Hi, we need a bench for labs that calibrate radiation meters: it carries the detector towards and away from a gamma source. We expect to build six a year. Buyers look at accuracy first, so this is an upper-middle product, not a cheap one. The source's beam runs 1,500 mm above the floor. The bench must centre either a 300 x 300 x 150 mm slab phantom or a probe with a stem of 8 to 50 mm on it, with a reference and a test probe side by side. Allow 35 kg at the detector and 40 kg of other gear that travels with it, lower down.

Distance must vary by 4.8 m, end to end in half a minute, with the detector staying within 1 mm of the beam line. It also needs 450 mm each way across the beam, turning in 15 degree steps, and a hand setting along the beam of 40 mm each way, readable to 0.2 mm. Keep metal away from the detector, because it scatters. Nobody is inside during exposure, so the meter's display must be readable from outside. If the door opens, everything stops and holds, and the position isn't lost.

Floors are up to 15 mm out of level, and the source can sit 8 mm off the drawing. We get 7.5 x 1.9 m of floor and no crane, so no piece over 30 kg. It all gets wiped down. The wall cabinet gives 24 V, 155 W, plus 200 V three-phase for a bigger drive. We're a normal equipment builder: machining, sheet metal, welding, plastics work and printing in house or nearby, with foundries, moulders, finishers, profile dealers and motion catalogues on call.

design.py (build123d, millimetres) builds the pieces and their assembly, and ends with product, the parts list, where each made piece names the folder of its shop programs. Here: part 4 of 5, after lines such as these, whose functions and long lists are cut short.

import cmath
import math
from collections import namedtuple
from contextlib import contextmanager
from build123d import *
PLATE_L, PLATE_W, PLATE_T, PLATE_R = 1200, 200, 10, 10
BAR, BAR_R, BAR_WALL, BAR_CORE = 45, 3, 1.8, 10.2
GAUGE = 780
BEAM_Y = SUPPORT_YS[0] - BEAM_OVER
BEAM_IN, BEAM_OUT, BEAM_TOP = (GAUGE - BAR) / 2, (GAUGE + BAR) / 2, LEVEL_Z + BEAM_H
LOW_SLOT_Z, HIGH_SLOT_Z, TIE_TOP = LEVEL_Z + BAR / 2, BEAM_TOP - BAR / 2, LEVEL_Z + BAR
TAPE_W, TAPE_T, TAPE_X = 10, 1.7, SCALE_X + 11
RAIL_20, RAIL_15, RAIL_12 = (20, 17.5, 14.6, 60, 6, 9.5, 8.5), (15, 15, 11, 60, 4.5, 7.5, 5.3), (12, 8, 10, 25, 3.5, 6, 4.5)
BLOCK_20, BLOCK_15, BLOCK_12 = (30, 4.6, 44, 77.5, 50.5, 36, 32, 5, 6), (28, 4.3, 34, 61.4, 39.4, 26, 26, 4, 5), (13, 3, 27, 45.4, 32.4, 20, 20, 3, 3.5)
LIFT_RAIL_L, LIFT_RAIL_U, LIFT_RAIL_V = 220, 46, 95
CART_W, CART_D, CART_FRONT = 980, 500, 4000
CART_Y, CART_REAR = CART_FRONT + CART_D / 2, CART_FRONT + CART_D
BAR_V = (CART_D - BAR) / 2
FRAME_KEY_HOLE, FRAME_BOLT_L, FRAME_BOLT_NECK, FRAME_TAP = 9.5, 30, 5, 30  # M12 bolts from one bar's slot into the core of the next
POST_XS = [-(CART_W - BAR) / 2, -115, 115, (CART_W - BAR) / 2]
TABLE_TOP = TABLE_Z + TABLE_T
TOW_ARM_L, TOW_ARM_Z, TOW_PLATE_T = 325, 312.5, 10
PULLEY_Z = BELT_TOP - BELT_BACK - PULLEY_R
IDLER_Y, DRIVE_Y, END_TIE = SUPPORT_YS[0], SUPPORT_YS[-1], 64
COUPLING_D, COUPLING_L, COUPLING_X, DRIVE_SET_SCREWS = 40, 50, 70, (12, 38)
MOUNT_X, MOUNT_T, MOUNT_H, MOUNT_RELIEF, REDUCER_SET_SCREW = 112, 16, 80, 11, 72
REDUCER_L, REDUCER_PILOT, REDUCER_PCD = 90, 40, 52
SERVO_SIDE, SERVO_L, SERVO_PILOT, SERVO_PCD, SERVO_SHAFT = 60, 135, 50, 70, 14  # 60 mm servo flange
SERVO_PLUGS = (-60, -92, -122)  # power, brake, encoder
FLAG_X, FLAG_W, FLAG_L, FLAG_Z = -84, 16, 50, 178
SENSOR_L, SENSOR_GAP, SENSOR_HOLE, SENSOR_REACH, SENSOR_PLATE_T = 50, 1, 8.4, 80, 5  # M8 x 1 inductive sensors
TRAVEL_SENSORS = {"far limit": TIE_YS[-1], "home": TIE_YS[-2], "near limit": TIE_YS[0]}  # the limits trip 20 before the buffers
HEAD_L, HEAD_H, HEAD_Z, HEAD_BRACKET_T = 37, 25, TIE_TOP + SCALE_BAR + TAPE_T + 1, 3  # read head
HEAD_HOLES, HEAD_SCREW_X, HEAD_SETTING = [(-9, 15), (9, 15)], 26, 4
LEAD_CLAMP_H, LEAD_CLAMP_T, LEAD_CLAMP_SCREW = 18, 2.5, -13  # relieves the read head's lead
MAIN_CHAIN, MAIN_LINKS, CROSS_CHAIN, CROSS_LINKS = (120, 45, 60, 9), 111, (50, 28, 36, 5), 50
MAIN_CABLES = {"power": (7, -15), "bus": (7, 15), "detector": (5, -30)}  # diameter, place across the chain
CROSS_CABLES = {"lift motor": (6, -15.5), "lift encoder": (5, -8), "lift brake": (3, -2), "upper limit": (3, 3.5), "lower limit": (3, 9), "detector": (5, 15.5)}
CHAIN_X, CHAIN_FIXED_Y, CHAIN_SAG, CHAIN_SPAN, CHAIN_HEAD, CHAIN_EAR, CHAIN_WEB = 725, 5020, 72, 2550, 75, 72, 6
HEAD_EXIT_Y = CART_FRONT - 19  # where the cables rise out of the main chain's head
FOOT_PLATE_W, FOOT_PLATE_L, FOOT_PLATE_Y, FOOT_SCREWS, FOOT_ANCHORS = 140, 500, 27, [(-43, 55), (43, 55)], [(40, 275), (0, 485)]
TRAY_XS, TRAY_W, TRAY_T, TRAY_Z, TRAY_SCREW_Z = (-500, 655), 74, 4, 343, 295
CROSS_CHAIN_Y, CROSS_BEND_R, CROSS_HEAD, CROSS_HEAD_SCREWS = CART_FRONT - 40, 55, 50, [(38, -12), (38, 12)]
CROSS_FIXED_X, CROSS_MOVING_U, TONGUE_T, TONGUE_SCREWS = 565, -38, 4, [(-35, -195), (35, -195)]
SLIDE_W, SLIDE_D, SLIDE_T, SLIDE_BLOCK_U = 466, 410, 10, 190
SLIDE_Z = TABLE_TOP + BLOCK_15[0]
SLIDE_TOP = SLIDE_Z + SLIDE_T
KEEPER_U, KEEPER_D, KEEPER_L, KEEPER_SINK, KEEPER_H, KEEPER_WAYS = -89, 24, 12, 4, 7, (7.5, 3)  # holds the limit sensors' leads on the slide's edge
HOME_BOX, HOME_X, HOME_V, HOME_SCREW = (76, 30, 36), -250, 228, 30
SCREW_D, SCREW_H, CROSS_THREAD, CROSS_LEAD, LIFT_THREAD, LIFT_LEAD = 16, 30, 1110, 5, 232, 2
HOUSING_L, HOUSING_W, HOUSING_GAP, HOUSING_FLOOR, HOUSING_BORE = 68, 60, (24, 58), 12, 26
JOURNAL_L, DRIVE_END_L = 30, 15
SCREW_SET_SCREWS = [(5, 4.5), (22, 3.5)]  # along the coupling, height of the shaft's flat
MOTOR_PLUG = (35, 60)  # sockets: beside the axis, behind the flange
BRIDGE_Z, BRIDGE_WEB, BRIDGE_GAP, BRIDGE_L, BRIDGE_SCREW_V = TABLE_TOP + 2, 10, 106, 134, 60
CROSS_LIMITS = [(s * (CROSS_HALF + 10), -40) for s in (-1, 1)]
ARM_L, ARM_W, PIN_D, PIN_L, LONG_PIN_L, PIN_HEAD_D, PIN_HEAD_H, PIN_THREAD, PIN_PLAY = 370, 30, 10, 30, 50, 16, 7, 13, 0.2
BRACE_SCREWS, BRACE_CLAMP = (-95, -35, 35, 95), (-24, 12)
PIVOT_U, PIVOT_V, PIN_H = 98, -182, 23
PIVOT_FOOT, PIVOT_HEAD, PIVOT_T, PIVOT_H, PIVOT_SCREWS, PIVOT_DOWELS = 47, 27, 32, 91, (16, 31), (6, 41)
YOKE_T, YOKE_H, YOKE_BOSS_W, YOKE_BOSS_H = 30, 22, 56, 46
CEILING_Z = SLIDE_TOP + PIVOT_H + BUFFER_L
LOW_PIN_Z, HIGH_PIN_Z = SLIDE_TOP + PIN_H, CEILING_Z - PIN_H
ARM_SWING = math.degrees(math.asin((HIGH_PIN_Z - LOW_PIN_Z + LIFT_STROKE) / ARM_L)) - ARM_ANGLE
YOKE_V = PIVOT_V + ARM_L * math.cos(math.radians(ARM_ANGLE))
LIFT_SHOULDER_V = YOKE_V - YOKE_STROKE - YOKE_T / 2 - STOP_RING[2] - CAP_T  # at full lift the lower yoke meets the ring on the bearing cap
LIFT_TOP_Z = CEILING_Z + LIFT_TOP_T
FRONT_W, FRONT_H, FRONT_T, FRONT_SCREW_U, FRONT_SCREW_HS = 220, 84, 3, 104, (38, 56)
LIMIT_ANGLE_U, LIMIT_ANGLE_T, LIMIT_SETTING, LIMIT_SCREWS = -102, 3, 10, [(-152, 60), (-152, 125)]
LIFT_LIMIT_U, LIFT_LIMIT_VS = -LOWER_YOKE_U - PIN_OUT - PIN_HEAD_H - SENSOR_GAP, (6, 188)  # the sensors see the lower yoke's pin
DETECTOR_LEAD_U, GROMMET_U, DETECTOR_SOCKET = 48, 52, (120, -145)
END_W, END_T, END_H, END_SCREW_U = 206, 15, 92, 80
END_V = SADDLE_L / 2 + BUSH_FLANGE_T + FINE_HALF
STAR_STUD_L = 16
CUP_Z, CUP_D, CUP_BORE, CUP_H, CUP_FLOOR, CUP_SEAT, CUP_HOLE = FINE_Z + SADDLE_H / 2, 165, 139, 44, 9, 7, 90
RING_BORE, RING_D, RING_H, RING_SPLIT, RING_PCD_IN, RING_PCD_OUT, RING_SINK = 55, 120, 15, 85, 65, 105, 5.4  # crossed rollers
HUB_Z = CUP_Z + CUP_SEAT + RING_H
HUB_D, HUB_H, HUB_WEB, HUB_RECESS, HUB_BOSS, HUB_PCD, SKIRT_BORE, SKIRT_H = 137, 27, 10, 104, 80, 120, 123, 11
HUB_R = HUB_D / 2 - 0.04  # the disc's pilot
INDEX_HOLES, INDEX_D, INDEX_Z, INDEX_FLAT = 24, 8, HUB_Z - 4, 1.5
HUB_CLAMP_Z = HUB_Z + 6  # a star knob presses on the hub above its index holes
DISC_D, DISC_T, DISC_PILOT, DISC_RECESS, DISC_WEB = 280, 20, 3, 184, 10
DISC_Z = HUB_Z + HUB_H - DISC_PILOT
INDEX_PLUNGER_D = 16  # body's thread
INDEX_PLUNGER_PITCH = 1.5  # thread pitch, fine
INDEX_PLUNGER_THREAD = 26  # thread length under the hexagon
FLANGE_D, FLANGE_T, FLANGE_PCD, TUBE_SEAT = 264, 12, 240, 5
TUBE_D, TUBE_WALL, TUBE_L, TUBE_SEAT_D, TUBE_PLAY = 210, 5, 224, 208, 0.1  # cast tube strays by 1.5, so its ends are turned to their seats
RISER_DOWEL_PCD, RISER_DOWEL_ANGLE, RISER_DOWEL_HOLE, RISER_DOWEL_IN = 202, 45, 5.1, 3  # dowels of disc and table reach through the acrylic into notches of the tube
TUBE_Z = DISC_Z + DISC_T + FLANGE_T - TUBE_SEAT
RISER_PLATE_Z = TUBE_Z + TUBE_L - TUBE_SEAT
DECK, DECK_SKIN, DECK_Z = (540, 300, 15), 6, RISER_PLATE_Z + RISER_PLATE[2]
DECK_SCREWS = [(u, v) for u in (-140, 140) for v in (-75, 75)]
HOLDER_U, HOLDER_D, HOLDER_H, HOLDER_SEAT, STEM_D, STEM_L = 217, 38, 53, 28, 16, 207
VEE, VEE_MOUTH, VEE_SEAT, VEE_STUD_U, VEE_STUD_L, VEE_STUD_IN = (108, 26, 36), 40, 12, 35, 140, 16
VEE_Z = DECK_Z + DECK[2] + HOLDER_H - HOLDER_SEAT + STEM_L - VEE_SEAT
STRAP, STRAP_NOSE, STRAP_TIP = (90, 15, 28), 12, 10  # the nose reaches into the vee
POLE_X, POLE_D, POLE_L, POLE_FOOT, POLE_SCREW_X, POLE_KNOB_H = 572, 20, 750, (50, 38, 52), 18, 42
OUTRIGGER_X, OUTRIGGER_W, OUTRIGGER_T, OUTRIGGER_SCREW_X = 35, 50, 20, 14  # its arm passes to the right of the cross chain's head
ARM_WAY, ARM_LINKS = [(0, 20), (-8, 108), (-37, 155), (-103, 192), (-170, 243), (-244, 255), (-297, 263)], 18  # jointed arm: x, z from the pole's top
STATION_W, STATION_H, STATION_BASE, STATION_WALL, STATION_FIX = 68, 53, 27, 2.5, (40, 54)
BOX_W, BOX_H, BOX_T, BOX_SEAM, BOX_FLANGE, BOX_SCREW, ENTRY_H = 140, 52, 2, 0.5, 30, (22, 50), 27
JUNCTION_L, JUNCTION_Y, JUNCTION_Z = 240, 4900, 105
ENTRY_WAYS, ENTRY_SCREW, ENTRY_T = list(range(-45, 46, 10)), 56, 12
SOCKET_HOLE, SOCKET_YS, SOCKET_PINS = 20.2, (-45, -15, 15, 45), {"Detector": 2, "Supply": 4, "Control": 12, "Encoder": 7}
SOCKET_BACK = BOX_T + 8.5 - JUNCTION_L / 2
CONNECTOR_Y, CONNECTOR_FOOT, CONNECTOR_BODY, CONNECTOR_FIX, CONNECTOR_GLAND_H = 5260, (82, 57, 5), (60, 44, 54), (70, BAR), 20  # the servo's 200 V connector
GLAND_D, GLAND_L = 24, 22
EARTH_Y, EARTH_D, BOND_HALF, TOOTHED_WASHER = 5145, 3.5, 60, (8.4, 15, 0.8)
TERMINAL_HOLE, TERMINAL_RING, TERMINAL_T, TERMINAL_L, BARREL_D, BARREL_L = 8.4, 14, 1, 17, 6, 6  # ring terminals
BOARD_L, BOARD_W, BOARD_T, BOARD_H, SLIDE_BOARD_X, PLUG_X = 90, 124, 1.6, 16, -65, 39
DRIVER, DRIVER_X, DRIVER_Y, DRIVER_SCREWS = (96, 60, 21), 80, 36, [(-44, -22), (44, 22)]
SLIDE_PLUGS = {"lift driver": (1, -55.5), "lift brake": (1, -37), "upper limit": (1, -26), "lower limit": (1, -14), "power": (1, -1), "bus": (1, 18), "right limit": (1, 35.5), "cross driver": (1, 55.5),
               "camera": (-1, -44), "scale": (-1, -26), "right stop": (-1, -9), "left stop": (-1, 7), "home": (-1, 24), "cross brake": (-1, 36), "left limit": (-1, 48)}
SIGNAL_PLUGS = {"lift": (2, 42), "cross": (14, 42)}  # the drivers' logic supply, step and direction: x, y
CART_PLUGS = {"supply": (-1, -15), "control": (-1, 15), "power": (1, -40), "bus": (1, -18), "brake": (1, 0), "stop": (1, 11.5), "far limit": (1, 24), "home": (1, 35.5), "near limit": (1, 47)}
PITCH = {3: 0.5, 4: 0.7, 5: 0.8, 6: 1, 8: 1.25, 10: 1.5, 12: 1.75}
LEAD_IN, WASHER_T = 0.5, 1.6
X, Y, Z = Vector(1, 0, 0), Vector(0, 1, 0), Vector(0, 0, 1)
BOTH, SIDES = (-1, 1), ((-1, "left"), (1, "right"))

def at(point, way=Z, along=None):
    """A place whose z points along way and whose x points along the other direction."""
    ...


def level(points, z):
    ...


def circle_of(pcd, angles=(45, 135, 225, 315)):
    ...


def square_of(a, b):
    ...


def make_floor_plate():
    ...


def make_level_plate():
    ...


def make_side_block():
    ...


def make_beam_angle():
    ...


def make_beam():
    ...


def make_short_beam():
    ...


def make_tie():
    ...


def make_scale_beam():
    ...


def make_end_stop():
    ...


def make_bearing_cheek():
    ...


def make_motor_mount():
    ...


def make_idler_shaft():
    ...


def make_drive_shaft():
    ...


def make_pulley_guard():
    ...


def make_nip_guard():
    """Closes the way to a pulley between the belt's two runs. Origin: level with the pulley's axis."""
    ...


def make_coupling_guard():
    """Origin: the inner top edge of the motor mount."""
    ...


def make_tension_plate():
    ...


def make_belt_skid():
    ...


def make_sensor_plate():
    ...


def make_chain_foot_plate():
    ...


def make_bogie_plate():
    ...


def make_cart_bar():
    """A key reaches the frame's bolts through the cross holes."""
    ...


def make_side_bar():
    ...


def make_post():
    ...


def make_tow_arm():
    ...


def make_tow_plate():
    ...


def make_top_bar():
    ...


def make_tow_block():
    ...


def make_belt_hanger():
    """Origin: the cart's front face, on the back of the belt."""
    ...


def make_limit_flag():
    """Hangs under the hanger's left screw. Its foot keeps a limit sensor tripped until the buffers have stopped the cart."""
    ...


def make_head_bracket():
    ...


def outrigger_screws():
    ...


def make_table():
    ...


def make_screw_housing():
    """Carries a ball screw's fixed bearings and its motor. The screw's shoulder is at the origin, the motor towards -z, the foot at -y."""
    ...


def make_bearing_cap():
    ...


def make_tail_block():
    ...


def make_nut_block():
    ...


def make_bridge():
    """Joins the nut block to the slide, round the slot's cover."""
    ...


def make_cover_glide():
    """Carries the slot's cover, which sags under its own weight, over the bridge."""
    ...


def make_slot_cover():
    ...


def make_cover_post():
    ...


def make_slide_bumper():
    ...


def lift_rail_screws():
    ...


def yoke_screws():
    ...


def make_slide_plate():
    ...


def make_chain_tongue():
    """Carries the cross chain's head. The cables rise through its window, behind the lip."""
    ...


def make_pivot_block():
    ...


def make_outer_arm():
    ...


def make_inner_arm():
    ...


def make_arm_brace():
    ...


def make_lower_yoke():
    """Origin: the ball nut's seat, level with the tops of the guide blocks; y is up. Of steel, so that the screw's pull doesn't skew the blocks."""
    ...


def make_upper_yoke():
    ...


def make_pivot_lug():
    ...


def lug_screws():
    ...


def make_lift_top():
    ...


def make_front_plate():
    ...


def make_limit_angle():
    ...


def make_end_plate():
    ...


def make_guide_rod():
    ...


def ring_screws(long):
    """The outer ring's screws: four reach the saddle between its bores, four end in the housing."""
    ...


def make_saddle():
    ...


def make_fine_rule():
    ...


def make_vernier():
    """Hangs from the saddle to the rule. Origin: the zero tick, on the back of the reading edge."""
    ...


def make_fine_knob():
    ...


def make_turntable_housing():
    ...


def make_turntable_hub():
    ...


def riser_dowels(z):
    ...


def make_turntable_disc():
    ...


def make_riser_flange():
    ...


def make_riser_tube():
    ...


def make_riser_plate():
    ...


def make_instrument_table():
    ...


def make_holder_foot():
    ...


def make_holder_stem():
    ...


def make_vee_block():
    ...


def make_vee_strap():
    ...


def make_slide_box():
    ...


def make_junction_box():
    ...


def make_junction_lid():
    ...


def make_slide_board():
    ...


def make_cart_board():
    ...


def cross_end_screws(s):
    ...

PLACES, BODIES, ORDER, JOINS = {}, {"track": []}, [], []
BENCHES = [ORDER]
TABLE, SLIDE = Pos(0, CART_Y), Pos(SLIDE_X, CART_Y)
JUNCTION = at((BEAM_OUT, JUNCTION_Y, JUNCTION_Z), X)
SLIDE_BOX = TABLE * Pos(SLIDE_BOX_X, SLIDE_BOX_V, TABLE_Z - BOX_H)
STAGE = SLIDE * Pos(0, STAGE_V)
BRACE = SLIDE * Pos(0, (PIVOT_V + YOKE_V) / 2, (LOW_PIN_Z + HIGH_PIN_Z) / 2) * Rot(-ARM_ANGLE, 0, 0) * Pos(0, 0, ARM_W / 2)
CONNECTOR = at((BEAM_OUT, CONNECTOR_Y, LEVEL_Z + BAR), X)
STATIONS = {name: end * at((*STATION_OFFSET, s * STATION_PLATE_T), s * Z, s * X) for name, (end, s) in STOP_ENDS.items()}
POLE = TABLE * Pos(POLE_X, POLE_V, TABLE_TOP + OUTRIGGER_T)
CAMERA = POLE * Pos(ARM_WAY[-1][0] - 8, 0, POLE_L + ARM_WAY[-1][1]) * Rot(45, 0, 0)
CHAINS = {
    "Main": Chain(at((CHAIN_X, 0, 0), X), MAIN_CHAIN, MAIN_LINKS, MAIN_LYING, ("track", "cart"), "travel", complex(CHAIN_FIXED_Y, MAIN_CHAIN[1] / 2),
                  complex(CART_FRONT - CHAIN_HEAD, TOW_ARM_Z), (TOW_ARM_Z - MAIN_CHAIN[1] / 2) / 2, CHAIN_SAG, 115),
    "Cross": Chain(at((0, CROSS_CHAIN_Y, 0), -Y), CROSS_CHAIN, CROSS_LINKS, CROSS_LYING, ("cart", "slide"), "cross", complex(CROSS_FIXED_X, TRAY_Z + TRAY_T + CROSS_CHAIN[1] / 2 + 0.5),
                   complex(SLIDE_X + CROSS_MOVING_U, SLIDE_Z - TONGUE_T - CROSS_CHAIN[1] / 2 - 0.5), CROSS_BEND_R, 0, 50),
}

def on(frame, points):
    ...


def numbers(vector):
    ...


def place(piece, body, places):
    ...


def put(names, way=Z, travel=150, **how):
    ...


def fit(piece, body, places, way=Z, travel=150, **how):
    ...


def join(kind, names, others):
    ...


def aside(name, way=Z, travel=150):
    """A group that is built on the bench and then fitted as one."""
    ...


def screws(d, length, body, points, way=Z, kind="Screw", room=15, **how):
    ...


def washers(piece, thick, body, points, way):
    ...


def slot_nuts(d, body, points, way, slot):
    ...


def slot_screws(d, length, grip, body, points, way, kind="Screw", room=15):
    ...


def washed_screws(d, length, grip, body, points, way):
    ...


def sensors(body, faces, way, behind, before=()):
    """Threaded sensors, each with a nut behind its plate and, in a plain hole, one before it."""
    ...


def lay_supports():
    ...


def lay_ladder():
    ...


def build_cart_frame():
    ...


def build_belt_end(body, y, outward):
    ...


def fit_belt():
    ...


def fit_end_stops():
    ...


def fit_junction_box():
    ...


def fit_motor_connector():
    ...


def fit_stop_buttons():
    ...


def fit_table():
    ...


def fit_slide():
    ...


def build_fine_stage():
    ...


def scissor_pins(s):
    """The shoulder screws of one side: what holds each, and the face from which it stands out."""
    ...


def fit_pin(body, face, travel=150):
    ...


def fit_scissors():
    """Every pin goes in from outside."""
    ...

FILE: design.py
def build_lift_top():
    fit("Lift top", "lift top", [SLIDE * Pos(0, 0, CEILING_Z)])
    fit("Detector socket", "lift top", [SLIDE * Pos(*DETECTOR_SOCKET, CEILING_Z)], -Z)
    fit("Socket nut", "lift top", [SLIDE * Pos(*DETECTOR_SOCKET, LIFT_TOP_Z)])
    with aside("fine stage"):
        build_fine_stage()
    screws(6, 20, "lift top", on(STAGE, level(square_of(2 * END_SCREW_U, 2 * END_V + END_T), CEILING_Z)), -Z)
    for s, side in SIDES:
        with aside(side + " upper guide", -Z):
            fit("Lift rail", "lift top", [SLIDE * at((s * LIFT_RAIL_U, LIFT_RAIL_V, CEILING_Z), -Z, Y)])
            block, = fit("Lift block", "upper yoke", [SLIDE * at((s * LIFT_RAIL_U, YOKE_V, CEILING_Z), -Z, Y)], Y)
        heads = on(SLIDE, [(u, v, CEILING_Z - RAIL_12[1] + RAIL_12[6]) for u, v in lift_rail_screws() if u * s > 0])
        screws(3, 10, "lift top", heads[:-1], -Z)
        screws(3, 10, "lift top", heads[-1:], -Z, aside={block: [0, -20, 0]})
    yoke = SLIDE * Pos(0, YOKE_V, CEILING_Z - BLOCK_12[0])
    fit("Upper yoke", "upper yoke", [yoke], -Z)
    screws(3, 25, "upper yoke", on(yoke, level(yoke_screws(), -YOKE_H)), -Z)


def fit_lift():
    fit_scissors()
    fit("Buffer", "slide", on(SLIDE, [(s * (PIVOT_U + PIVOT_HEAD / 2), PIVOT_V, SLIDE_TOP + PIVOT_H) for s in BOTH]))
    row = lambda u: on(SLIDE, [(u, v, LOW_PIN_Z) for v in LIFT_LIMIT_VS])
    with aside("limit angle with sensors", [5 * Z, -70 * X, 250 * Z]):
        fit("Limit angle", "slide", [SLIDE * Pos(LIMIT_ANGLE_U, 0, SLIDE_TOP)])
        sensors("slide", row(LIFT_LIMIT_U), X, row(LIMIT_ANGLE_U - LIMIT_ANGLE_T), row(LIMIT_ANGLE_U))
    screws(4, 12, "slide", on(SLIDE, level(LIMIT_SCREWS, SLIDE_TOP + LIMIT_ANGLE_T)))
    with aside("lift top with fine stage"):
        build_lift_top()
    screws(5, 16, "lift top", on(SLIDE, level(lug_screws(), LIFT_TOP_Z)), room=100)
    for s in BOTH:
        fit_pin("upper yoke", scissor_pins(s)["upper yoke"], 800)
    front = SLIDE * at((0, PIVOT_V - PIVOT_T / 2, SLIDE_TOP), -Y)
    fit("Front plate", "slide", [front], [-60 * Y, 250 * Z])
    screws(4, 12, "slide", on(front, [(s * FRONT_SCREW_U, h, FRONT_T) for s in BOTH for h in FRONT_SCREW_HS]), -Y)
    fit("Grommet", "slide", [front * Pos(GROMMET_U, PIN_H, FRONT_T)], [-60 * Y, 250 * Z])
    keeper = SLIDE * at((KEEPER_U, -SLIDE_D / 2, SLIDE_Z + SLIDE_T / 2), -Y)
    fit("Cable keeper", "slide", [keeper], [-40 * Y, 250 * Z])
    slot_screws(4, 16, KEEPER_L - KEEPER_SINK, "slide", [keeper.position], -Y)


def build_instrument_table():
    deck = fit("Instrument table", "turntable", [STAGE * Pos(0, 0, DECK_Z)])
    join("press", fit("Dowel 5x30", "turntable", on(STAGE, riser_dowels(TUBE_Z + TUBE_L - RISER_DOWEL_IN)), -Z), deck)
    pair = lambda z, v=0, us=(0,): on(STAGE, [(s * HOLDER_U + u, v, z) for s in BOTH for u in us])
    top, studs = DECK_Z + DECK[2], (-VEE_STUD_U, VEE_STUD_U)
    fit("Holder foot", "turntable", pair(top))
    screws(8, 20, "turntable", pair(top - DECK_SKIN), -Z)
    fit("Holder stem", "turntable", pair(top + HOLDER_H - HOLDER_SEAT))
    fit("Vee block", "turntable", pair(VEE_Z))
    screws(5, 8, "turntable", pair(top + HOLDER_H - HOLDER_SEAT / 2, STEM_D / 2 + 8), Y, "Set screw")
    screws(5, 5, "turntable", pair(VEE_Z + VEE_SEAT / 2, STEM_D / 2 + 5), Y, "Set screw")
    fit("Strap stud", "turntable", pair(VEE_Z + VEE[2] - VEE_STUD_IN + VEE_STUD_L, 0, studs))
    fit("Vee strap", "turntable", pair(VEE_Z + VEE[2]))
    fit("Knurled nut", "turntable", pair(VEE_Z + VEE[2] + STRAP[2], 0, studs))


def fit_turntable():
    axis = lambda z: [STAGE * Pos(0, 0, z)]
    fit("Turntable housing", "saddle", axis(CUP_Z))
    put(place("Turntable bearing outer ring", "saddle", axis(CUP_Z + CUP_SEAT)) + place("Turntable bearing inner ring", "turntable", axis(CUP_Z + CUP_SEAT)))
    for long, length in ((True, 25), (False, 16)):
        screws(5, length, "saddle", on(STAGE, level(ring_screws(long), HUB_Z - RING_SINK)))
    fit("Turntable hub", "turntable", axis(HUB_Z))
    screws(5, 20, "turntable", on(STAGE, level(circle_of(RING_PCD_IN, range(0, 360, 45)), HUB_Z + HUB_WEB)))
    fit("Plunger nut", "saddle", [STAGE * at((CUP_D / 2 - INDEX_FLAT, 0, INDEX_Z), X)])
    plunger = STAGE * at((CUP_BORE / 2 + INDEX_PLUNGER_THREAD, 0, INDEX_Z), X)
    put(place("Plunger body", "saddle", [plunger]) + place("Plunger pin", "index pin", [plunger]), X, 750)
    fit("Star knob", "turntable clamp", [STAGE * at((0, HUB_R + STAR_STUD_L, HUB_CLAMP_Z), Y)], Y, 250)
    disc = fit("Turntable disc", "turntable", axis(DISC_Z))
    join("press", fit("Dowel 5x20", "turntable", [at(p, -Z) for p in on(STAGE, riser_dowels(TUBE_Z + RISER_DOWEL_IN))]), disc)
    screws(6, 16, "turntable", on(STAGE, level(circle_of(HUB_PCD), DISC_Z + DISC_WEB)))
    flange = fit("Riser flange", "turntable", axis(DISC_Z + DISC_T))
    heads = washers("Washer M6", WASHER_T, "turntable", on(STAGE, level(circle_of(FLANGE_PCD, range(0, 360, 60)), DISC_Z + DISC_T + FLANGE_T)), Z)
    screws(6, 30, "turntable", heads)
    tube = fit("Riser tube", "turntable", [STAGE * Pos(0, 0, TUBE_Z) * Rot(0, 0, RISER_DOWEL_ANGLE)])
    join("glue", flange + fit("Riser plate", "turntable", axis(RISER_PLATE_Z)), tube)
    with aside("instrument table with holders"):
        build_instrument_table()
    screws(6, 30, "turntable", washers("Washer M6", WASHER_T, "turntable", on(STAGE, level(DECK_SCREWS, RISER_PLATE_Z)), -Z), -Z)


def fit_camera():
    fit("Pole outrigger", "cart", [POLE * Pos(0, 0, -OUTRIGGER_T)])
    screws(6, 40, "cart", on(POLE, outrigger_screws()))
    fit("Pole foot", "cart", [POLE])
    screws(6, 70, "cart", on(POLE, [(s * POLE_SCREW_X, 0, POLE_FOOT[2]) for s in BOTH]))
    fit("Pole", "cart", [POLE], Z, 1000)
    fit("Star knob", "cart", [POLE * at((0, -POLE_D / 2 - STAR_STUD_L, POLE_KNOB_H), -Y)], -Y)
    fit("Jointed arm", "cart", [POLE * Pos(0, 0, POLE_L)], Z, 300)
    fit("Camera", "cart", [CAMERA], -X)


def chain_pivots(chain, moved=0.0):
    """A chain lies flat from its foot, turns up round the bend and runs, sagging a little, to its head."""
    pitch, r, head = chain.sizes[2], chain.radius, chain.head + moved
    centre = complex((chain.foot.real + head.real + math.pi * r - chain.links * pitch) / 2, chain.foot.imag + r)
    for _ in range(8):
        rise = cmath.phase(head - centre) - math.asin(r / abs(head - centre))
        flat, arc, span = (chain.foot - centre).real, r * (math.pi - rise), math.sqrt(abs(head - centre) ** 2 - r * r)

        def spot(s):
            if s < flat + arc:
                return chain.foot - s if s < flat else centre - 1j * cmath.rect(r, (flat - s) / r)
            t = s - flat - arc
            return centre + (t + 1j * r) * cmath.rect(1, rise) - 1j * chain.sag * (span / CHAIN_SPAN * math.sin(math.pi * t / span)) ** 2

        pivots, s = [chain.foot], 0
        for _ in range(chain.links):
            for _ in range(5):
                s += pitch - abs(spot(s) - pivots[-1])
            pivots.append(spot(s))
        centre += (head - pivots[-1]).real / 2
    return pivots


def chain_headings(pivots):
    return [(math.degrees(cmath.phase(b - a)) + 90) % 360 - 90 for a, b in zip(pivots, pivots[1:])]


def chain_bends(name, moved=0.0):
    """The angle at the hinge of each link that moves."""
    headings = [180] + chain_headings(chain_pivots(CHAINS[name], moved))
    return {f"{name.lower()} link {k}": b - a for k, (a, b) in enumerate(zip(headings, headings[1:]), 1) if k > CHAINS[name].lying}


def chain_bodies(name):
    return [CHAINS[name].bodies[0]] * CHAINS[name].lying + [*chain_bends(name)]


def fit_chains():
    slot = [(x, CART_FRONT, TRAY_SCREW_Z) for x in POST_XS]
    slot_nuts(6, "cart", slot, -Y, Z)
    fit("Chain tray", "cart", [(0, CART_FRONT, TRAY_Z)], -Y)
    slot_screws(6, 12, TRAY_T, "cart", slot, -Y, "Button screw")
    slot = [(CHAIN_X + s * CHAIN_EAR, CART_FRONT, TOW_ARM_Z) for s in BOTH]
    slot_nuts(6, "cart", slot, -Y, X)
    for name, chain in CHAINS.items():
        fit(name + " chain foot", chain.bodies[0], [chain.frame * Pos(chain.foot.real, chain.foot.imag)])
        fit(name + " chain head", chain.bodies[1], [chain.frame * Pos(chain.head.real, chain.head.imag)], -Y)
    washed_screws(6, 16, CHAIN_WEB, "track", on(Pos(CHAIN_X, CHAIN_FIXED_Y, PLATE_T), FOOT_SCREWS), Z)
    washed_screws(6, 16, CHAIN_WEB, "cart", slot, -Y)
    for s, end, body, sheet in ((-1, "foot", "cart", TRAY_T), (1, "head", "slide", TONGUE_T)):
        spots = on(PLACES["Cross chain " + end][0], cross_end_screws(s))
        slot_screws(4, 16, CHAIN_WEB, body, spots, -s * Z, "Button screw")
        fit("Nylon nut M4", body, [at(p + Z * s * sheet, s * Z) for p in spots], s * Z, 30)
    for name, chain in CHAINS.items():
        pivots = chain_pivots(chain)
        for body, p, heading in zip(chain_bodies(name), pivots, chain_headings(pivots)):
            BENCHES[-1].append({"put": place(name + " chain link", body, [chain.frame * Location((p.real, p.imag), heading)]), "in_place": "opened"})
        lying = [f"{name} chain link-{k + 1}" for k in range(chain.lying)]
        join("linked", lying, [name + " chain foot-1"] + lying)


def put_together():
    lay_supports()
    lay_ladder()
    fit_junction_box()
    fit_motor_connector()
    with aside("cart frame", Y, 1650):
        build_cart_frame()
    fit_end_stops()
    build_belt_end("drive pulley", DRIVE_Y, 1)
    build_belt_end("idler pulley", IDLER_Y, -1)
    fit_belt()
    fit_table()
    fit_slide()
    fit_lift()
    fit_turntable()
    fit_camera()
    fit_stop_buttons()
    fit_chains()


# ======== Cables
def laid(d, body, corners):
    """A run through corners, each rounded to a little over three diameters."""
    points = [Vector(c) for c in corners]
    ways = [(b - a).normalized() for a, b in zip(points, points[1:])]
    through = [(points[0], ways[0])]
    for p, a, b in zip(points[1:], ways, ways[1:]):
        cut = 3.2 * d * math.tan(math.radians(a.get_angle(b)) / 2)
        through += [(p - a * cut, a), (p + b * cut, b)] if cut > 0.1 else []
    return [[body, numbers(p), numbers(w)] for p, w in through + [(points[-1], ways[-1])]]


def cable(d, body, corners, finish="black rubber"):
    return {"d": d, "finish": finish, "through": laid(d, body, corners)}


def through_chain(name, d, across, from_foot, from_head):
    """A run through every link of a chain, and on from each of its ends."""
    chain = CHAINS[name]
    foot, head = on(chain.frame, [(p.real + chain.sizes[1] / 2, p.imag, across) for p in (chain.foot, chain.head)])
    links = [[body, numbers(*on(link, [(chain.sizes[2] / 2, 0, across)])), numbers(link.x_axis.direction)] for body, link in zip(chain_bodies(name), PLACES[name + " chain link"])]
    return laid(d, chain.bodies[0], from_foot[::-1] + [foot]) + links + laid(d, chain.bodies[1], [head] + from_head)


def chain_cable(name, d, *way):
    return {"d": d, "finish": "black rubber", "through": through_chain(name, d, *way)}


def to_board(way, plug, board_x=0):
    """From a way of the cable entry to a connector, in the box's frame."""
    side, y = plug
    return [(board_x + side * x, w, ENTRY_H) for x, w in ((95, way), (60, y), (PLUG_X, y))]


def to_cart_board(name, way):
    return on(JUNCTION, to_board(way, CART_PLUGS[name]))


def to_slide_box(name, way):
    """On to a driver, or to the slide board; from the right, that way leads between the drivers' plugs."""
    if name not in SLIDE_PLUGS:
        return on(SLIDE_BOX, [(DRIVER_X + 40, way, ENTRY_H)])
    if SLIDE_PLUGS[name][0] < 0:
        return on(SLIDE_BOX, to_board(way, SLIDE_PLUGS[name], SLIDE_BOARD_X))
    return on(SLIDE_BOX, [(158, way, ENTRY_H), (128, 0.85 * way, ENTRY_H)] + to_board(0.85 * way, SLIDE_PLUGS[name], SLIDE_BOARD_X))


def up_the_post(name, way, x, low):
    y, post = SLIDE_BOX.position.Y + way, math.copysign(POST_XS[-1], x)
    return [(x, y, low), (post, y, low), (post, y, SLIDE_BOX.position.Z + ENTRY_H)] + to_slide_box(name, way)


def from_station(name):
    """From a stop button's contacts out through its gland."""
    return on(STATIONS[name], [(0, y, STATION_BASE / 2) for y in (-11.1, -78)])


def up_the_beam(y, low, way):
    """From under the right beam to a way of the junction box's cable entry."""
    return [(BEAM_OUT + 8, y, low), (BEAM_OUT + 8, y, JUNCTION_Z + way), (BEAM_OUT + ENTRY_H, y - 35, JUNCTION_Z + way)]


def to_socket(way, y):
    """From the cable entry over the cart board to a socket."""
    return on(JUNCTION, [(100, way, ENTRY_H), (65, way, 42), (-50, y, 42), (-90, y, ENTRY_H), (SOCKET_BACK, y, ENTRY_H)])


def earth_cables():
    main, *bonds = [on(lug, [(x, 0, BARREL_D / 2 + 0.1) for x in (TERMINAL_L - BARREL_L / 2, TERMINAL_L + 9)]) for lug in PLACES["Earth lug"]]
    gland = on(CONNECTOR, [(-CONNECTOR_BODY[0] / 2 - x, 0, CONNECTOR_GLAND_H) for x in (0, GLAND_L + 9)])
    ways = [gland + main[::-1]] + [a + [(a[1] + b[1]) / 2 + Z * 10] + b[::-1] for a, b in (bonds[:2], bonds[2:])]
    return [cable(EARTH_D, "track", way, "green rubber") for way in ways]


def servo_cables():
    power, brake, encoder = [Vector(MOUNT_X + MOUNT_T + REDUCER_L - plug, DRIVE_Y - 14, PULLEY_Z + SERVO_SIDE / 2 + 7) for plug in SERVO_PLUGS]
    end, out = on(CONNECTOR, [(CONNECTOR_BODY[0] / 2 + x, 0, CONNECTOR_GLAND_H) for x in (0, GLAND_L + 23)])
    cables = [cable(7, "track", [power, (power.X, out.Y, power.Z), (out.X, out.Y, power.Z), out, end])]
    for plug, d, way, y, inside in ((brake, 5, 5, 5150, to_cart_board("brake", 5)), (encoder, 6, -5, 5170, to_socket(-5, SOCKET_YS[-1]))):
        x = plug.X - 45
        cables.append(cable(d, "track", [plug, plug - Y * 20, (x, DRIVE_Y - 80, 175), (x, y, 175), (x, y, 30)] + up_the_beam(y, 30, way) + inside))
    return cables


def track_cables():
    cables = [cable(5, "track", on(JUNCTION, [(SOCKET_BACK, y, ENTRY_H), (-PLUG_X, y, ENTRY_H)])) for y in SOCKET_YS[1:3]]
    for k, (name, tie) in enumerate(TRAVEL_SENSORS.items()):
        y, front, z, end, way = tie - SENSOR_REACH, tie - BAR / 2 - 2, HIGH_SLOT_Z + 3.2 * (k - 1), 5075 + 15 * k, ENTRY_WAYS[7 + k]
        outside = [(FLAG_X, y, FLAG_Z - SENSOR_GAP - SENSOR_L - 3), (FLAG_X, y, LOW_SLOT_Z), (FLAG_X, front, LOW_SLOT_Z), (265, front, LOW_SLOT_Z), (265, front, z),
                   (BEAM_IN + 9, front, z), (BEAM_IN + 9, end, z), (BEAM_IN - 20, end, z), (BEAM_IN - 20, end, 70)]
        cables.append(cable(3, "track", outside + up_the_beam(end, 70, way) + to_cart_board(name, way), "grey rubber"))
    button, slot, end = from_station("post"), 9 - BEAM_OUT, 5125
    down_the_post = [button[1] - Z * 60, (-GAUGE / 2, BEAM_Y + 9, 400), (-GAUGE / 2, BEAM_Y + 9, 230), (-GAUGE / 2, BEAM_Y - 35, 180), (slot, BEAM_Y - 35, LOW_SLOT_Z)]
    along_the_beam = [(slot, end - 70, LOW_SLOT_Z), (slot - 30, end, LOW_SLOT_Z), (slot - 30, end, 30)]
    cables.append(cable(6, "track", button + down_the_post + along_the_beam + up_the_beam(end, 30, 15) + to_cart_board("stop", 15)))
    for k, name in enumerate(("power", "bus")):
        d, across = MAIN_CABLES[name]
        a, y, way, top = CHAIN_X + across, 5150 + 40 * k, ENTRY_WAYS[k], TOW_ARM_Z + 50
        foot = [(a, y, MAIN_CHAIN[1] / 2), (BEAM_OUT + ENTRY_H, y, JUNCTION_Z + way)] + to_cart_board(name, way)
        head = [(a, HEAD_EXIT_Y, TOW_ARM_Z), (a, HEAD_EXIT_Y, top)] + up_the_post(name, ENTRY_WAYS[5 + k], a, top)
        cables.append(chain_cable("Main", d, across, foot, head))
    return cables


def cart_cables():
    lane, z, tail, cables = SLIDE_BOX.position.Y, SLIDE_BOX.position.Z + ENTRY_H, BRIDGE_Z - SENSOR_GAP - SENSOR_L - 3, []
    for name, d, back, way in (("cross motor", 6, 53, 35), ("cross encoder", 5, 38, 45)):
        x = CROSS_THREAD / 2 + HOUSING_L + back
        cables.append(cable(d, "cart", [(x, CART_Y - MOTOR_PLUG[0] - 6, z), (x, lane + way, z)] + to_slide_box(name, way)))
    x, y = CROSS_THREAD / 2 + HOUSING_L + 45, lane + 65  # the right entry is full, so the brake's cable passes under the box to the left one
    under_box = [(x, y, z - 14), (x, y, 490), (-60, y, 490), (-60, lane + 35, 490), (-60, lane + 35, z)]
    cables.append(cable(3, "cart", [(x, CART_Y - MOTOR_PLUG[0] - 6, z - 14)] + under_box + to_slide_box("cross brake", 35)))
    for s, (axis, (x, y)) in zip(BOTH, SIGNAL_PLUGS.items()):
        power, signal, x = s * (DRIVER_Y + 8), s * (DRIVER_Y + 1), SLIDE_BOARD_X + x
        cables.append(cable(6, "cart", on(SLIDE_BOX, [(DRIVER_X - 40, power, ENTRY_H)] + to_board(power, SLIDE_PLUGS[axis + " driver"], SLIDE_BOARD_X))))
        cables.append(cable(4, "cart", on(SLIDE_BOX, [(DRIVER_X - 34, signal, BOX_T + DRIVER[2] + 9), (DRIVER_X - 34, signal, 46), (x, y, 46), (x, y, ENTRY_H)])))
    for (x, v), name, way in zip(CROSS_LIMITS, ("left limit", "right limit"), (45, 25)):
        cables.append(cable(3, "cart", [(x, CART_Y + v, tail), (x, CART_Y + v, tail - 15)] + up_the_post(name, way, x, tail - 15), "grey rubber"))
    home = TABLE_TOP + HOME_BOX[2] / 2
    round_table = [(CART_Y + HOME_V + HOME_BOX[1] / 2, home), (CART_REAR + 15, home), (CART_REAR + 15, 500), (lane + 25, 500), (lane + 25, z)]
    cables.append(cable(4, "cart", [(HOME_X, y, h) for y, h in round_table] + to_slide_box("home", 25)))
    for side, x, way in (("left", -340, 5), ("right", -200, -5)):
        contacts, out = from_station(side)
        cables.append(cable(6, "cart", [contacts, out, (x, out.Y, out.Z), (x, out.Y, 490), (x, lane + way, 490), (x, lane + way, z)] + to_slide_box(side + " stop", way)))
    head = [(TAPE_X, y, HEAD_Z + 15) for y in (CART_Y - BAR_V + HEAD_L / 2, CART_FRONT + BAR + LEAD_CLAMP_H)]
    cables.append(cable(5, "cart", head + [(*head[1][:2], 380), (-20, lane - 25, 490), (-20, lane - 25, z)] + to_slide_box("scale", -25)))
    x, y = POLE_X - 106, POLE.position.Y - 100
    hang = on(CAMERA, [(-28, 0, 55), (-28, 0, 90)]) + [(x, y, 1545), (x, y, 590), (400, y, 460), (267, 4060, 400), (-40, lane - 45, 470), (-40, lane - 45, z)]
    return cables + [cable(6, "cart", hang + to_slide_box("camera", -45), "grey rubber")]


def lift_cables():
    chain, cables = CHAINS["Cross"], []
    for k, (name, (d, across)) in enumerate([*CROSS_CABLES.items()][:-1]):
        x, v = CROSS_FIXED_X + CROSS_HEAD + 34 + across, CROSS_CHAIN_Y - across - CART_Y
        if k < 3:
            u, z = MOTOR_PLUG[0], SLIDE_TOP + SCREW_H + 9 * (k - 1)
            way = [(u, LIFT_SHOULDER_V - HOUSING_L - MOTOR_PLUG[1], z)]
        else:
            u, z, front, side, sensor = 6 * k, SLIDE_Z + SLIDE_T / 2 + KEEPER_H, -SLIDE_D / 2 - KEEPER_WAYS[k - 3], 6 * k - 186, LIFT_LIMIT_VS[k - 3]
            way = [(u, front, z), (side, front, z), (side, sensor - 40, z), (side, sensor, LOW_PIN_Z), (LIFT_LIMIT_U - SENSOR_L - 3, sensor, LOW_PIN_Z)]
        foot = [(x, CART_Y + v, chain.foot.imag)] + up_the_post(name, ENTRY_WAYS[k], x, chain.foot.imag)
        cables.append(chain_cable("Cross", d, across, foot, on(SLIDE, [(u, v, chain.head.imag), (u, v, z)] + way)))
    return cables


def detector_cable():
    """One length from the junction box through both chains, and from pivot to pivot of the scissors up to the lift top."""
    (d, main), (_, cross), chain = MAIN_CABLES["detector"], CROSS_CABLES["detector"], CHAINS["Cross"]
    x, y, z, u, way = CHAIN_X + main, CROSS_CHAIN_Y - cross, chain.foot.imag, DETECTOR_LEAD_U, ENTRY_WAYS[2]
    floor = [(x, 5125, MAIN_CHAIN[1] / 2), (BEAM_OUT + ENTRY_H, 5125, JUNCTION_Z + way)] + to_socket(way, SOCKET_YS[0])
    tray = [(x, HEAD_EXIT_Y, TOW_ARM_Z), (x, HEAD_EXIT_Y, z), (x, y, z), (TRAY_XS[1], y, z)]
    slide = on(SLIDE, [(u, y - CART_Y, chain.head.imag), (u, y - CART_Y, LOW_PIN_Z)] + [(GROMMET_U, v, LOW_PIN_Z) for v in (PIVOT_V - 45, PIVOT_V)])
    brace = on(BRACE, [(a, BRACE_CLAMP[1] + v, -LEAD_CLAMP_H) for a, v in ((u, -20), (u, 0), (-u, 0), (-u, -80))])
    loop = [(-20, PIVOT_V + 10, HIGH_PIN_Z), (-20, PIVOT_V - 8, HIGH_PIN_Z), (20, PIVOT_V - 8, HIGH_PIN_Z)]
    top = on(SLIDE, loop + [(a, DETECTOR_SOCKET[1], CEILING_Z - 5.5) for a in (20, DETECTOR_SOCKET[0] - 10)])
    runs = through_chain("Main", d, main, floor, tray) + through_chain("Cross", d, cross, tray[-1:], slide)[1:] + laid(d, "inner arms", brace) + laid(d, "lift top", top)
    return {"d": d, "finish": "black rubber", "through": runs}


# ======== The list of pieces
def made(material, finish, *names, **more):
    return {name: {"folder": name.lower().replace(" ", "_"), "material": material, "finish": finish, **more} for name in names}


def bought(what, material, finish, grams, *threads, **more):
    return {"bought": what, "material": material, "finish": finish, "grams": grams, **({"threads": sum(threads, [])} if threads else {}), **more}


def tapped(d, depth, points, way=Z, pitch=None, male=False):
    return [{"male": male, "d": d, "pitch": pitch or PITCH[d], "from": numbers(p), "to": numbers(Vector(p) - way * depth)} for p in points]


def threaded(d, top, length, pitch=None):
    return tapped(d, length, [(0, 0, top)], Z, pitch, True)


def guide(name, what, block, rail_grams, block_grams):
    return {name + " rail": bought(what, "bearing steel", "steel", rail_grams),
            name + " block": bought(what, "bearing steel", "steel", block_grams, tapped(block[7], block[8], level(square_of(*block[5:7]), block[0])))}


def screw_axis(name, lead, screw_grams, nut_grams, motor, motor_grams):
    what = f"ball screw 16 x {lead} with flanged nut DIN 69051, ends machined"
    return {name + " screw": bought(what, "bearing steel", "steel", screw_grams, threaded(12, 11 - JOURNAL_L, 11, 1)),
            name + " nut": bought(what, "bearing steel", "steel", nut_grams),
            name + " motor case": bought(motor, "steel", "light grey paint", motor_grams), name + " motor rotor": bought(motor, "steel", "steel", 280)}

def list_pieces():
    norms = {"Screw": "ISO4762", "Button screw": "ISO7380", "Set screw": "ISO4026", "Bolt": "ISO4017"}
    servo = "AC servo motor 400 W 1.27 N m 3000 rpm, 60 mm flange, with 17-bit encoder and 24 V 7 W spring brake"
    reducer = "planetary reducer 20:1, size 60, 44 N m"
    ring, plunger, stop = "crossed roller bearing RU85, 55 x 120 x 15, sealed", "index plunger M16x1.5, pin 8, travel 8, with rest position", "emergency stop station 68 x 68, 40 mm head, 2 NC, with M20 gland"
    lead = "lead screw Tr14x3 with bronze nut, ends machined"
    main, cross = "energy chain 45 x 120, pitch 60, radius 115, with end brackets", "energy chain 28 x 50, pitch 36, radius 50, with end brackets"
    return {
        **made("stainless steel 304", "chrome", "Floor plate", "Level plate", "Chain foot plate", "Beam angle", "Belt hanger", "Limit flag", "Slot cover"),
        **made("stainless steel 304", "stainless steel", "Tension plate", "Sensor plate", "Tow plate", "Head bracket", "Limit angle", "Station plate", "Fine rule", "Vernier"),
        **made("aluminium 6063-T6", "anodised aluminium", "Beam", "Short beam", "Tie", "Scale beam", "Cart bar", "Side bar", "Post", "Tow arm", "Top bar", "Stop post"),  # the stock comes anodised
        **made("aluminium 6061-T6", "aluminium", "Side block", "Bearing cheek", "Motor mount", "Bogie plate", "Tow block", "Table", "Screw housing", "Bearing cap", "Tail block",
               "Nut block", "Bridge", "Cover post", "Slide plate", "Pivot block", "Upper yoke", "Pivot lug", "Lift top", "End plate", "Saddle", "Fine knob",
               "Turntable housing", "Turntable disc", "Instrument table", "Holder stem", "Pole outrigger", "Pole foot", "Pole"),
        **made("aluminium 6061-T6", "aluminium", "Vee block", threads=tapped(6, VEE_STUD_IN, [(s * VEE_STUD_U, 0, VEE[2]) for s in BOTH])),
        **made("aluminium 6061-T6", "black anodised aluminium", "End stop", "Slide bumper", "Holder foot"),
        **made("aluminium 7075-T6", "aluminium", "Outer arm", "Inner arm"),
        **made("aluminium 5052-H32", "aluminium", "Chain tongue", "Front plate", "Slide box", "Junction box", "Junction lid"),
        **made("steel DC01", "black paint", "Pulley guard", "Nip guard", "Coupling guard"),
        **made("mild steel S235", "black paint", "Chain tray"),
        **made("mild steel S235", "zinc steel", "Arm brace"),
        **made("acetal (POM)", "white plastic", "Cover glide", "Belt skid"),
        **made("steel C45", "blackened steel", "Drive shaft", "Idler shaft", "Lower yoke", "Turntable hub"),
        **made("hardened shaft steel", "chrome", "Guide rod"),
        **made("acrylic", "clear", "Riser flange", "Riser tube", "Riser plate", "Vee strap"),
        **made("FR4", "green paint", "Cart board", "Slide board"),
        **{name: {"bought": f"{norms[kind]} {size}"} for name in PLACES for kind, _, size in [name.rpartition(" ")] if kind in norms and size[0] == "M"},
        "Button screw M8x25": {"bought": "ISO7380 M8x25", "finish": "blackened steel"},
        **{f"Screw {size}": {"bought": f"ISO4762 {size}", "finish": "zinc steel"} for size in ("M6x16", "M8x16")},
        "Levelling stud": {"bought": "ROD M12x120", "finish": "stainless steel"}, "Strap stud": {"bought": "ROD M6x140", "finish": "stainless steel"},
        "Knurled nut": {"bought": "DIN466 M6"}, "Nut M8": {"bought": "ISO4032 M8"}, "Sensor nut": {"bought": "ISO4035 M8x1"}, "Plunger nut": {"bought": "ISO4035 M16x1.5"},
        **{f"Washer M{d}": {"bought": f"ISO7089 M{d}"} for d in (6, 8, 12)}, **{f"Nylon nut M{d}": {"bought": f"ISO10511 M{d}"} for d in (3, 4, 8)},
        "Standoff": {"bought": "STANDOFF M3x16"}, "Driver stud": {"bought": "STUD M3x10"},
        "Clinch nut": {"bought": "CLINCH M4"}, "Dowel 5x20": {"bought": "ISO2338 5x20"}, "Dowel 5x30": {"bought": "ISO2338 5x30"},
        "Frame bolt": bought("central bolt M12 x 30 for profile 45, slot 10, 8.8", "steel", "zinc steel", 34, threaded(12, -FRAME_BOLT_NECK, FRAME_BOLT_L - FRAME_BOLT_NECK)),
        "Earth lug": bought("crimp ring terminal DIN 46234 M8, 4-6 mm2", "copper, tinned", "tin", 2),
        "Toothed washer": bought("serrated lock washer DIN 6798 A 8.4, hardened", "spring steel", "zinc steel", 0.7),
        "Shim ring": bought("shim ring 10 x 16 x 1, steel, DIN 988", "steel", "steel", 0.96),
        "Rod washer": bought("large washer ISO7093 M8, 24 x 2", "steel", "blackened steel", 6),
        "Flange nut": bought("flange nut M12 DIN 6923, stainless A2", "stainless steel", "stainless steel", 22, tapped(12, 12, [(0, 0, 12)])),
        "Floor anchor": bought("wedge anchor M10 with nut and washer, stainless A4", "stainless steel", "stainless steel", 33),
        **{f"Hammer nut M{d}": bought(f"hammer nut for profile 45, slot 10, M{d}, steel, with ribs that cut the anodising", "mild steel", "zinc steel", g, tapped(d, 8.5, [(0, 0, 2.5)])) for d, g in ((4, 8.8), (5, 8.4), (6, 7.9), (8, 6.6))},
        "Corner bracket": bought("die-cast corner bracket 80 x 80 x 40, slot 10", "aluminium", "aluminium", 135),
        "Gusset": bought("die-cast corner bracket 36 x 36 x 28, slot 10", "aluminium", "aluminium", 29),
        **{name: bought(f"shoulder screw 10 x {length}, M8, ISO 7379, 12.9", "alloy steel", "blackened steel", g, threaded(8, 0, PIN_THREAD))
           for name, length, g in (("Shoulder screw", PIN_L, 33), ("Long shoulder screw", LONG_PIN_L, 45))},
        "Pulley key": bought("parallel key DIN6885 A 8 x 7 x 40, steel C45", "steel C45", "steel", 17),
        "Coupling key": bought("parallel key DIN6885 A 5 x 5 x 20, steel C45", "steel C45", "steel", 3.7),
        "Circlip": bought("shaft circlip DIN 471 10 x 1, groove 9.6 x 1.1", "spring steel", "blackened steel", 0.45, flexible=True),
        "Star knob": bought("star knob 25, M5x16 stud, DIN 6336, with brass tip", "PA6 and steel", "black plastic", 8.6, threaded(5, 0, STAR_STUD_L)),
        "Stop ring": bought("buffer ring 42 x 30 x 6, polyurethane 90 Shore A, self-adhesive", "TPU", "black rubber", 5),
        "Buffer": bought("rubber buffer 30 x 20 with stud M8 x 20", "rubber", "black rubber", 28, threaded(8, 0, 20)),
        **guide("Track", "profile rail and carriage 20, standard, 3060 long, 17.8 kN", BLOCK_20, 6760, 330),
        **guide("Cross", "profile rail and carriage 15, standard, 1480 long, 11.4 kN", BLOCK_15, 2150, 200),
        **guide("Lift", "profile rail and carriage miniature 12, long, 220 long, 3.72 kN", BLOCK_12, 143, 54),
        **{f"{name} bearing {part} ring": {"bought": what} for name, what in (("Pulley", "BEARING 6004"), ("Tail", "BEARING 6000")) for part in ("inner", "outer")},
        **{f"Thrust bearing {part} ring": bought("angular contact ball bearing 7201 B, 12 x 32 x 10, 40 degrees, paired", "bearing steel", "steel", g) for part, g in (("inner", 12), ("outer", 25))},
        "Turntable bearing outer ring": bought(ring, "bearing steel", "steel", 610),
        "Turntable bearing inner ring": bought(ring, "bearing steel", "steel", 390, tapped(5, RING_H, level(circle_of(RING_PCD_IN, range(0, 360, 45)), RING_H))),
        "Bush 10": bought("flanged bush 10 x 12 x 12, steel-backed PTFE composite", "bronze", "bronze", 3),
        "Bush 16": bought("flanged bush 16 x 18 x 17, steel-backed PTFE composite", "bronze", "bronze", 8),
        "Plunger body": bought(plunger, "zinc steel", "blackened steel", 35, threaded(INDEX_PLUNGER_D, -1, INDEX_PLUNGER_THREAD - 1, INDEX_PLUNGER_PITCH)),
        "Plunger pin": bought(plunger, "steel pin, blackened, with a pa6 knob", "black plastic", 35),
        "Belt": bought("toothed belt AT10, 75 wide, 12840 long, white polyurethane with steel cords", "TPU", "#dfe3da plastic", 5500, flexible=True),
        "Pulley": bought("timing pulley AT10, 24 teeth, for a 75 mm belt, bore 25 with keyway", "aluminium", "aluminium", 790, tapped(5, 21, [(0, 37, 0)], Y)),
        "Belt clamp": bought("toothed clamp plate for belt AT10, 75 wide", "aluminium", "aluminium", 600),
        "Drive coupling": bought("jaw coupling 40 x 50, 64 Shore D, 26 N m, keyed hubs 16 and 14", "aluminium", "aluminium", 135, tapped(5, 9.5, [(0, 20, z) for z in DRIVE_SET_SCREWS], Y)),
        "Screw coupling": bought("jaw coupling 25 x 26, hubs 10 and 8", "aluminium", "aluminium", 28, tapped(5, 7.5, [(0, 12.5, z) for z, _ in SCREW_SET_SCREWS], Y)),
        "Lock nut": bought("bearing lock nut M12 x 1, self-locking", "steel", "blackened steel", 13, tapped(12, 8, [(0, 0, 8)], Z, 1)),
        "Servo case": bought(servo, "aluminium and steel", "black paint", 1350), "Servo rotor": bought(servo, "steel", "steel", 400),
        "Reducer case": bought(reducer, "aluminium and steel", "dark grey paint", 800, tapped(5, 10, level(circle_of(REDUCER_PCD), 0), -Z), tapped(5, 12, level(circle_of(SERVO_PCD), REDUCER_L))),
        "Reducer output": bought(reducer, "steel", "steel", 220), "Reducer input": bought(reducer, "steel", "steel", 100, tapped(5, 6, [(0, 13, REDUCER_SET_SCREW)], Y)),
        **screw_axis("Cross", CROSS_LEAD, 1650, 225, "closed-loop stepper motor NEMA 23, 2.2 N m, 24 V 4 A, with encoder and 24 V 4 W spring brake of 2 N m", 1300),
        **screw_axis("Lift", LIFT_LEAD, 380, 195, "closed-loop stepper motor NEMA 23, 2.2 N m, 24 V 4 A, with encoder and 24 V 4 W spring brake of 2 N m", 1300),
        "Fine screw": bought(lead, "stainless steel", "stainless steel", 250), "Fine nut": bought(lead, "bronze", "bronze", 72),
        "Main chain link": bought(main, "PA6-GF30", "black plastic", 100), "Main chain foot": bought(main, "PA6-GF30", "black plastic", 125),
        "Main chain head": bought(main, "PA6-GF30", "black plastic", 160), "Cross chain link": bought(cross, "PA6-GF30", "black plastic", 18),
        "Cross chain foot": bought(cross, "PA6-GF30", "black plastic", 34),
        "Cross chain head": bought(cross, "PA6-GF30", "black plastic", 48),
        "Scale tape": bought("magnetic scale tape 10 x 1.7, self-adhesive, with one reference mark and steel cover strip", "stainless steel", "stainless steel", 450),
        "Read head": bought("magnetic encoder read head, 5 V 30 mA, 10 um, with reference pulse, gap to 2 mm", "zinc", "dark grey paint", 40, tapped(3, 8, [(TAPE_W / 2, y, z) for y, z in HEAD_HOLES], X)),
        "Cable clamp": bought("stand-off cable clamp for 5 mm, screw M4", "PA6", "black plastic", 5),
        "Cable keeper": bought("round cable holder for 2 x 3 mm, screw M4", "PA6", "black plastic", 5),
        "Grommet": {**bought("rubber grommet for a 12 mm hole, 12 x 8, 3 mm panel", "rubber", "black rubber", 1), "flexible": True},
        "Limit sensor": bought("inductive proximity sensor M8 x 1, range 2 mm on all metals, 24 V 10 mA, NPN normally closed", "stainless steel", "stainless steel", 14, threaded(8, -0.7, SENSOR_L - 0.7, 1)),
        "Home sensor": bought("photoelectric sensor, diffuse, 24 V 30 mA, NPN", "ABS", "light grey plastic", 80),
        "Stepper driver": bought("closed-loop stepper driver 24 V 5 A, with separate logic supply", "aluminium and ABS", "black paint", 170),
        "Cable entry": bought("split cable entry strip, 10 ways, with strain relief", "PA6", "black plastic", 32),
        **{name + " socket": bought(f"circular panel socket GX20, {SOCKET_PINS[name]} pins, {amps} A", "zinc", "chrome", 18, threaded(20, 13, 13, 1)) for name, amps in (("Supply", 10), ("Control", 5), ("Encoder", 5))},
        "Detector socket": bought("push-pull panel socket M20 x 1, two shrouded triaxial contacts, closed back", "brass", "chrome", 22, threaded(20, 13, 13, 1)),
        "Motor connector": bought("heavy-duty connector 3 + PE, 400 V 16 A, IP65, leading earth contact, surface housing with two earth terminals and two M20 glands", "aluminium", "grey paint", 260),
        "Socket nut": bought("panel nut M20 x 1", "brass", "chrome", 3.6, tapped(20, 3, [(0, 0, 3)], Z, 1)),
        "Stop station": bought(stop, "ABS", "grey plastic", 80), "Stop lid": bought(stop, "ABS", "yellow plastic", 40), "Stop button": bought(stop, "PC", "red plastic", 70),
        "Jointed arm": bought(f"ball-jointed arm, 3/4 inch, {ARM_LINKS} links, ends M12 and M6", "acetal (POM)", "#f0431c plastic", 300, threaded(12, 0, 12),
                              tapped(6, 8, [(ARM_WAY[-1][0] - 8, 0, ARM_WAY[-1][1])], X, male=True)),
        "Camera": bought("colour camera with lens, 24 V 2 W", "aluminium", "light grey paint", 280, tapped(6, 10, [(0, 0, 0)], X)),
    }


def joint(name, kind, base, body, point, axis, *span, **more):
    return {"name": name, "type": kind, "on": base, "moves": body, "at": numbers(point), "axis": numbers(axis), **({"range": list(span)} if span else {}), **more}


def clamp_joint(name, knob):
    """A star knob, from tight until it leaves its thread."""
    return joint(name, "screw", "saddle", name, knob.position, knob.z_axis.direction, 0, 360 * STAR_STUD_L / PITCH[5], pitch=PITCH[5], comes_out=True)


def scissor_joints():
    for s, side in SIDES:
        yield joint(f"{side} outer arm", "hinge", "slide", f"{side} outer arm", scissor_pins(s)["slide"].position, X, 0, ARM_SWING)
    yield joint("inner arms", "hinge", "left outer arm", "inner arms", scissor_pins(-1)["middle"].position, X, -2 * ARM_SWING, 0)


def scissor_loops():
    pins = [(1, "middle", "right outer arm", "inner arms")] + [(-1, eye, "inner arms", eye) for eye in ("lift top", "lower yoke")]
    pins += [(s, "upper yoke", f"{side} outer arm", "upper yoke") for s, side in SIDES]
    return [{"between": pair, "at": numbers(scissor_pins(s)[eye].position), "axis": numbers(X)} for s, eye, *pair in pins]


def chain_joints():
    for name, chain in CHAINS.items():
        bends, most = chain_bends(name), 2 * math.degrees(math.asin(chain.sizes[2] / 2 / chain.least_radius))
        for base, body, link in zip([chain.bodies[0], *bends], bends, PLACES[name + " chain link"][chain.lying:]):
            yield joint(body, "hinge", base, body, link.position, chain.frame.z_axis.direction, -most - bends[body], (base in bends) * 2 - bends[body], limp=True)


def chain_loops():
    return [{"between": [[*chain_bends(name)][-1], chain.bodies[1]], "at": numbers(PLACES[name + " chain head"][0].position), "axis": numbers(chain.frame.z_axis.direction)}
            for name, chain in CHAINS.items()]


def show(*legs):
    now, drawn = {}, {name: chain_bends(name) for name in CHAINS}
    steps = [{"move": {body: 0 for bends in drawn.values() for body in bends}, "seconds": 0.1}]
    for goal, seconds in legs:
        start = {axis: now.get(axis, 0) for axis in goal}
        rolling = {name: chain for name, chain in CHAINS.items() if chain.axis in goal}
        count = max([1] + [math.ceil(2 * abs(goal[chain.axis] - start[chain.axis]) / chain.sizes[2]) for chain in rolling.values()])
        for k in range(1, count + 1):
            pose = {axis: start[axis] + (goal[axis] - start[axis]) * k / count for axis in goal}
            for name, chain in rolling.items():
                pose.update({body: bend - drawn[name][body] for body, bend in chain_bends(name, pose[chain.axis]).items()})
            move = {axis: round(value, 4) for axis, value in pose.items() if round(value, 4) != now.get(axis, 0)}
            now.update(move)
            steps.append({"move": move, "seconds": round(seconds / count, 4), "steady": True})
    return steps


def copies(piece, part):
    return [where * part for where in PLACES[piece]]


if __name__ == "__main__":
    put_together()
    assembly = Compound(children=[
        *copies("Floor plate", make_floor_plate()),  # Floor plate
        *copies("Chain foot plate", make_chain_foot_plate()),  # Chain foot plate
        *copies("Level plate", make_level_plate()),  # Level plate
        *copies("Beam", make_beam()),  # Beam
        *copies("Short beam", make_short_beam()),  # Short beam
        *copies("Side block", make_side_block()),  # Side block
        *copies("Beam angle", make_beam_angle()),  # Beam angle
        *copies("Tie", make_tie()),  # Tie
        *copies("Scale beam", make_scale_beam()),  # Scale beam
        *copies("Sensor plate", make_sensor_plate()),  # Sensor plate
        *copies("Belt skid", make_belt_skid()),  # Belt skid
        *copies("Junction box", make_junction_box()),  # Junction box
        *copies("Cart board", make_cart_board()),  # Cart board
        *copies("Junction lid", make_junction_lid()),  # Junction lid
        *copies("Cart bar", make_cart_bar()),  # Cart bar
        *copies("Side bar", make_side_bar()),  # Side bar
        *copies("Post", make_post()),  # Post
        *copies("Bogie plate", make_bogie_plate()),  # Bogie plate
        *copies("Tow block", make_tow_block()),  # Tow block
        *copies("Tow arm", make_tow_arm()),  # Tow arm
        *copies("Tow plate", make_tow_plate()),  # Tow plate
        *copies("Top bar", make_top_bar()),  # Top bar
        *copies("Head bracket", make_head_bracket()),  # Head bracket
        *copies("End stop", make_end_stop()),  # End stop
        *copies("Drive shaft", make_drive_shaft()),  # Drive shaft
        *copies("Bearing cheek", make_bearing_cheek()),  # Bearing cheek
        *copies("Nip guard", make_nip_guard()),  # Nip guard
        *copies("Motor mount", make_motor_mount()),  # Motor mount
        *copies("Idler shaft", make_idler_shaft()),  # Idler shaft
        *copies("Belt hanger", make_belt_hanger()),  # Belt hanger
        *copies("Limit flag", make_limit_flag()),  # Limit flag
        *copies("Tension plate", make_tension_plate()),  # Tension plate
        *copies("Pulley guard", make_pulley_guard()),  # Pulley guard
        *copies("Coupling guard", make_coupling_guard()),  # Coupling guard
        *copies("Table", make_table()),  # Table
        *copies("Screw housing", make_screw_housing()),  # Screw housing
        *copies("Bearing cap", make_bearing_cap()),  # Bearing cap
        *copies("Nut block", make_nut_block()),  # Nut block
        *copies("Tail block", make_tail_block()),  # Tail block
        *copies("Slide box", make_slide_box()),  # Slide box
        *copies("Slide board", make_slide_board()),  # Slide board
        *copies("Bridge", make_bridge()),  # Bridge
        *copies("Cover glide", make_cover_glide()),  # Cover glide
        *copies("Cover post", make_cover_post()),  # Cover post
        *copies("Slot cover", make_slot_cover()),  # Slot cover
        *copies("Slide bumper", make_slide_bumper()),  # Slide bumper
        *copies("Slide plate", make_slide_plate()),  # Slide plate
        *copies("Pivot block", make_pivot_block()),  # Pivot block
        *copies("Chain tongue", make_chain_tongue()),  # Chain tongue
        *copies("Lower yoke", make_lower_yoke()),  # Lower yoke
        *copies("Lift top", make_lift_top()),  # Lift top
        *copies("Pivot lug", make_pivot_lug()),  # Pivot lug
        *copies("Saddle", make_saddle()),  # Saddle
        *copies("Guide rod", make_guide_rod()),  # Guide rod
        *copies("End plate", make_end_plate()),  # End plate
        *copies("Fine knob", make_fine_knob()),  # Fine knob
        *copies("Fine rule", make_fine_rule()),  # Fine rule
        *copies("Vernier", make_vernier()),  # Vernier
        *copies("Upper yoke", make_upper_yoke()),  # Upper yoke
        *copies("Inner arm", make_inner_arm()),  # Inner arm
        *copies("Outer arm", make_outer_arm()),  # Outer arm
        *copies("Arm brace", make_arm_brace()),  # Arm brace
        *copies("Front plate", make_front_plate()),  # Front plate
        *copies("Limit angle", make_limit_angle()),  # Limit angle
        *copies("Turntable housing", make_turntable_housing()),  # Turntable housing
        *copies("Turntable hub", make_turntable_hub()),  # Turntable hub
        *copies("Turntable disc", make_turntable_disc()),  # Turntable disc
        *copies("Riser flange", make_riser_flange()),  # Riser flange
        *copies("Riser tube", make_riser_tube()),  # Riser tube
        *copies("Riser plate", make_riser_plate()),  # Riser plate
        *copies("Instrument table", make_instrument_table()),  # Instrument table
        *copies("Holder foot", make_holder_foot()),  # Holder foot
        *copies("Holder stem", make_holder_stem()),  # Holder stem
        *copies("Vee block", make_vee_block()),  # Vee block
        *copies("Vee strap", make_vee_strap()),  # Vee strap
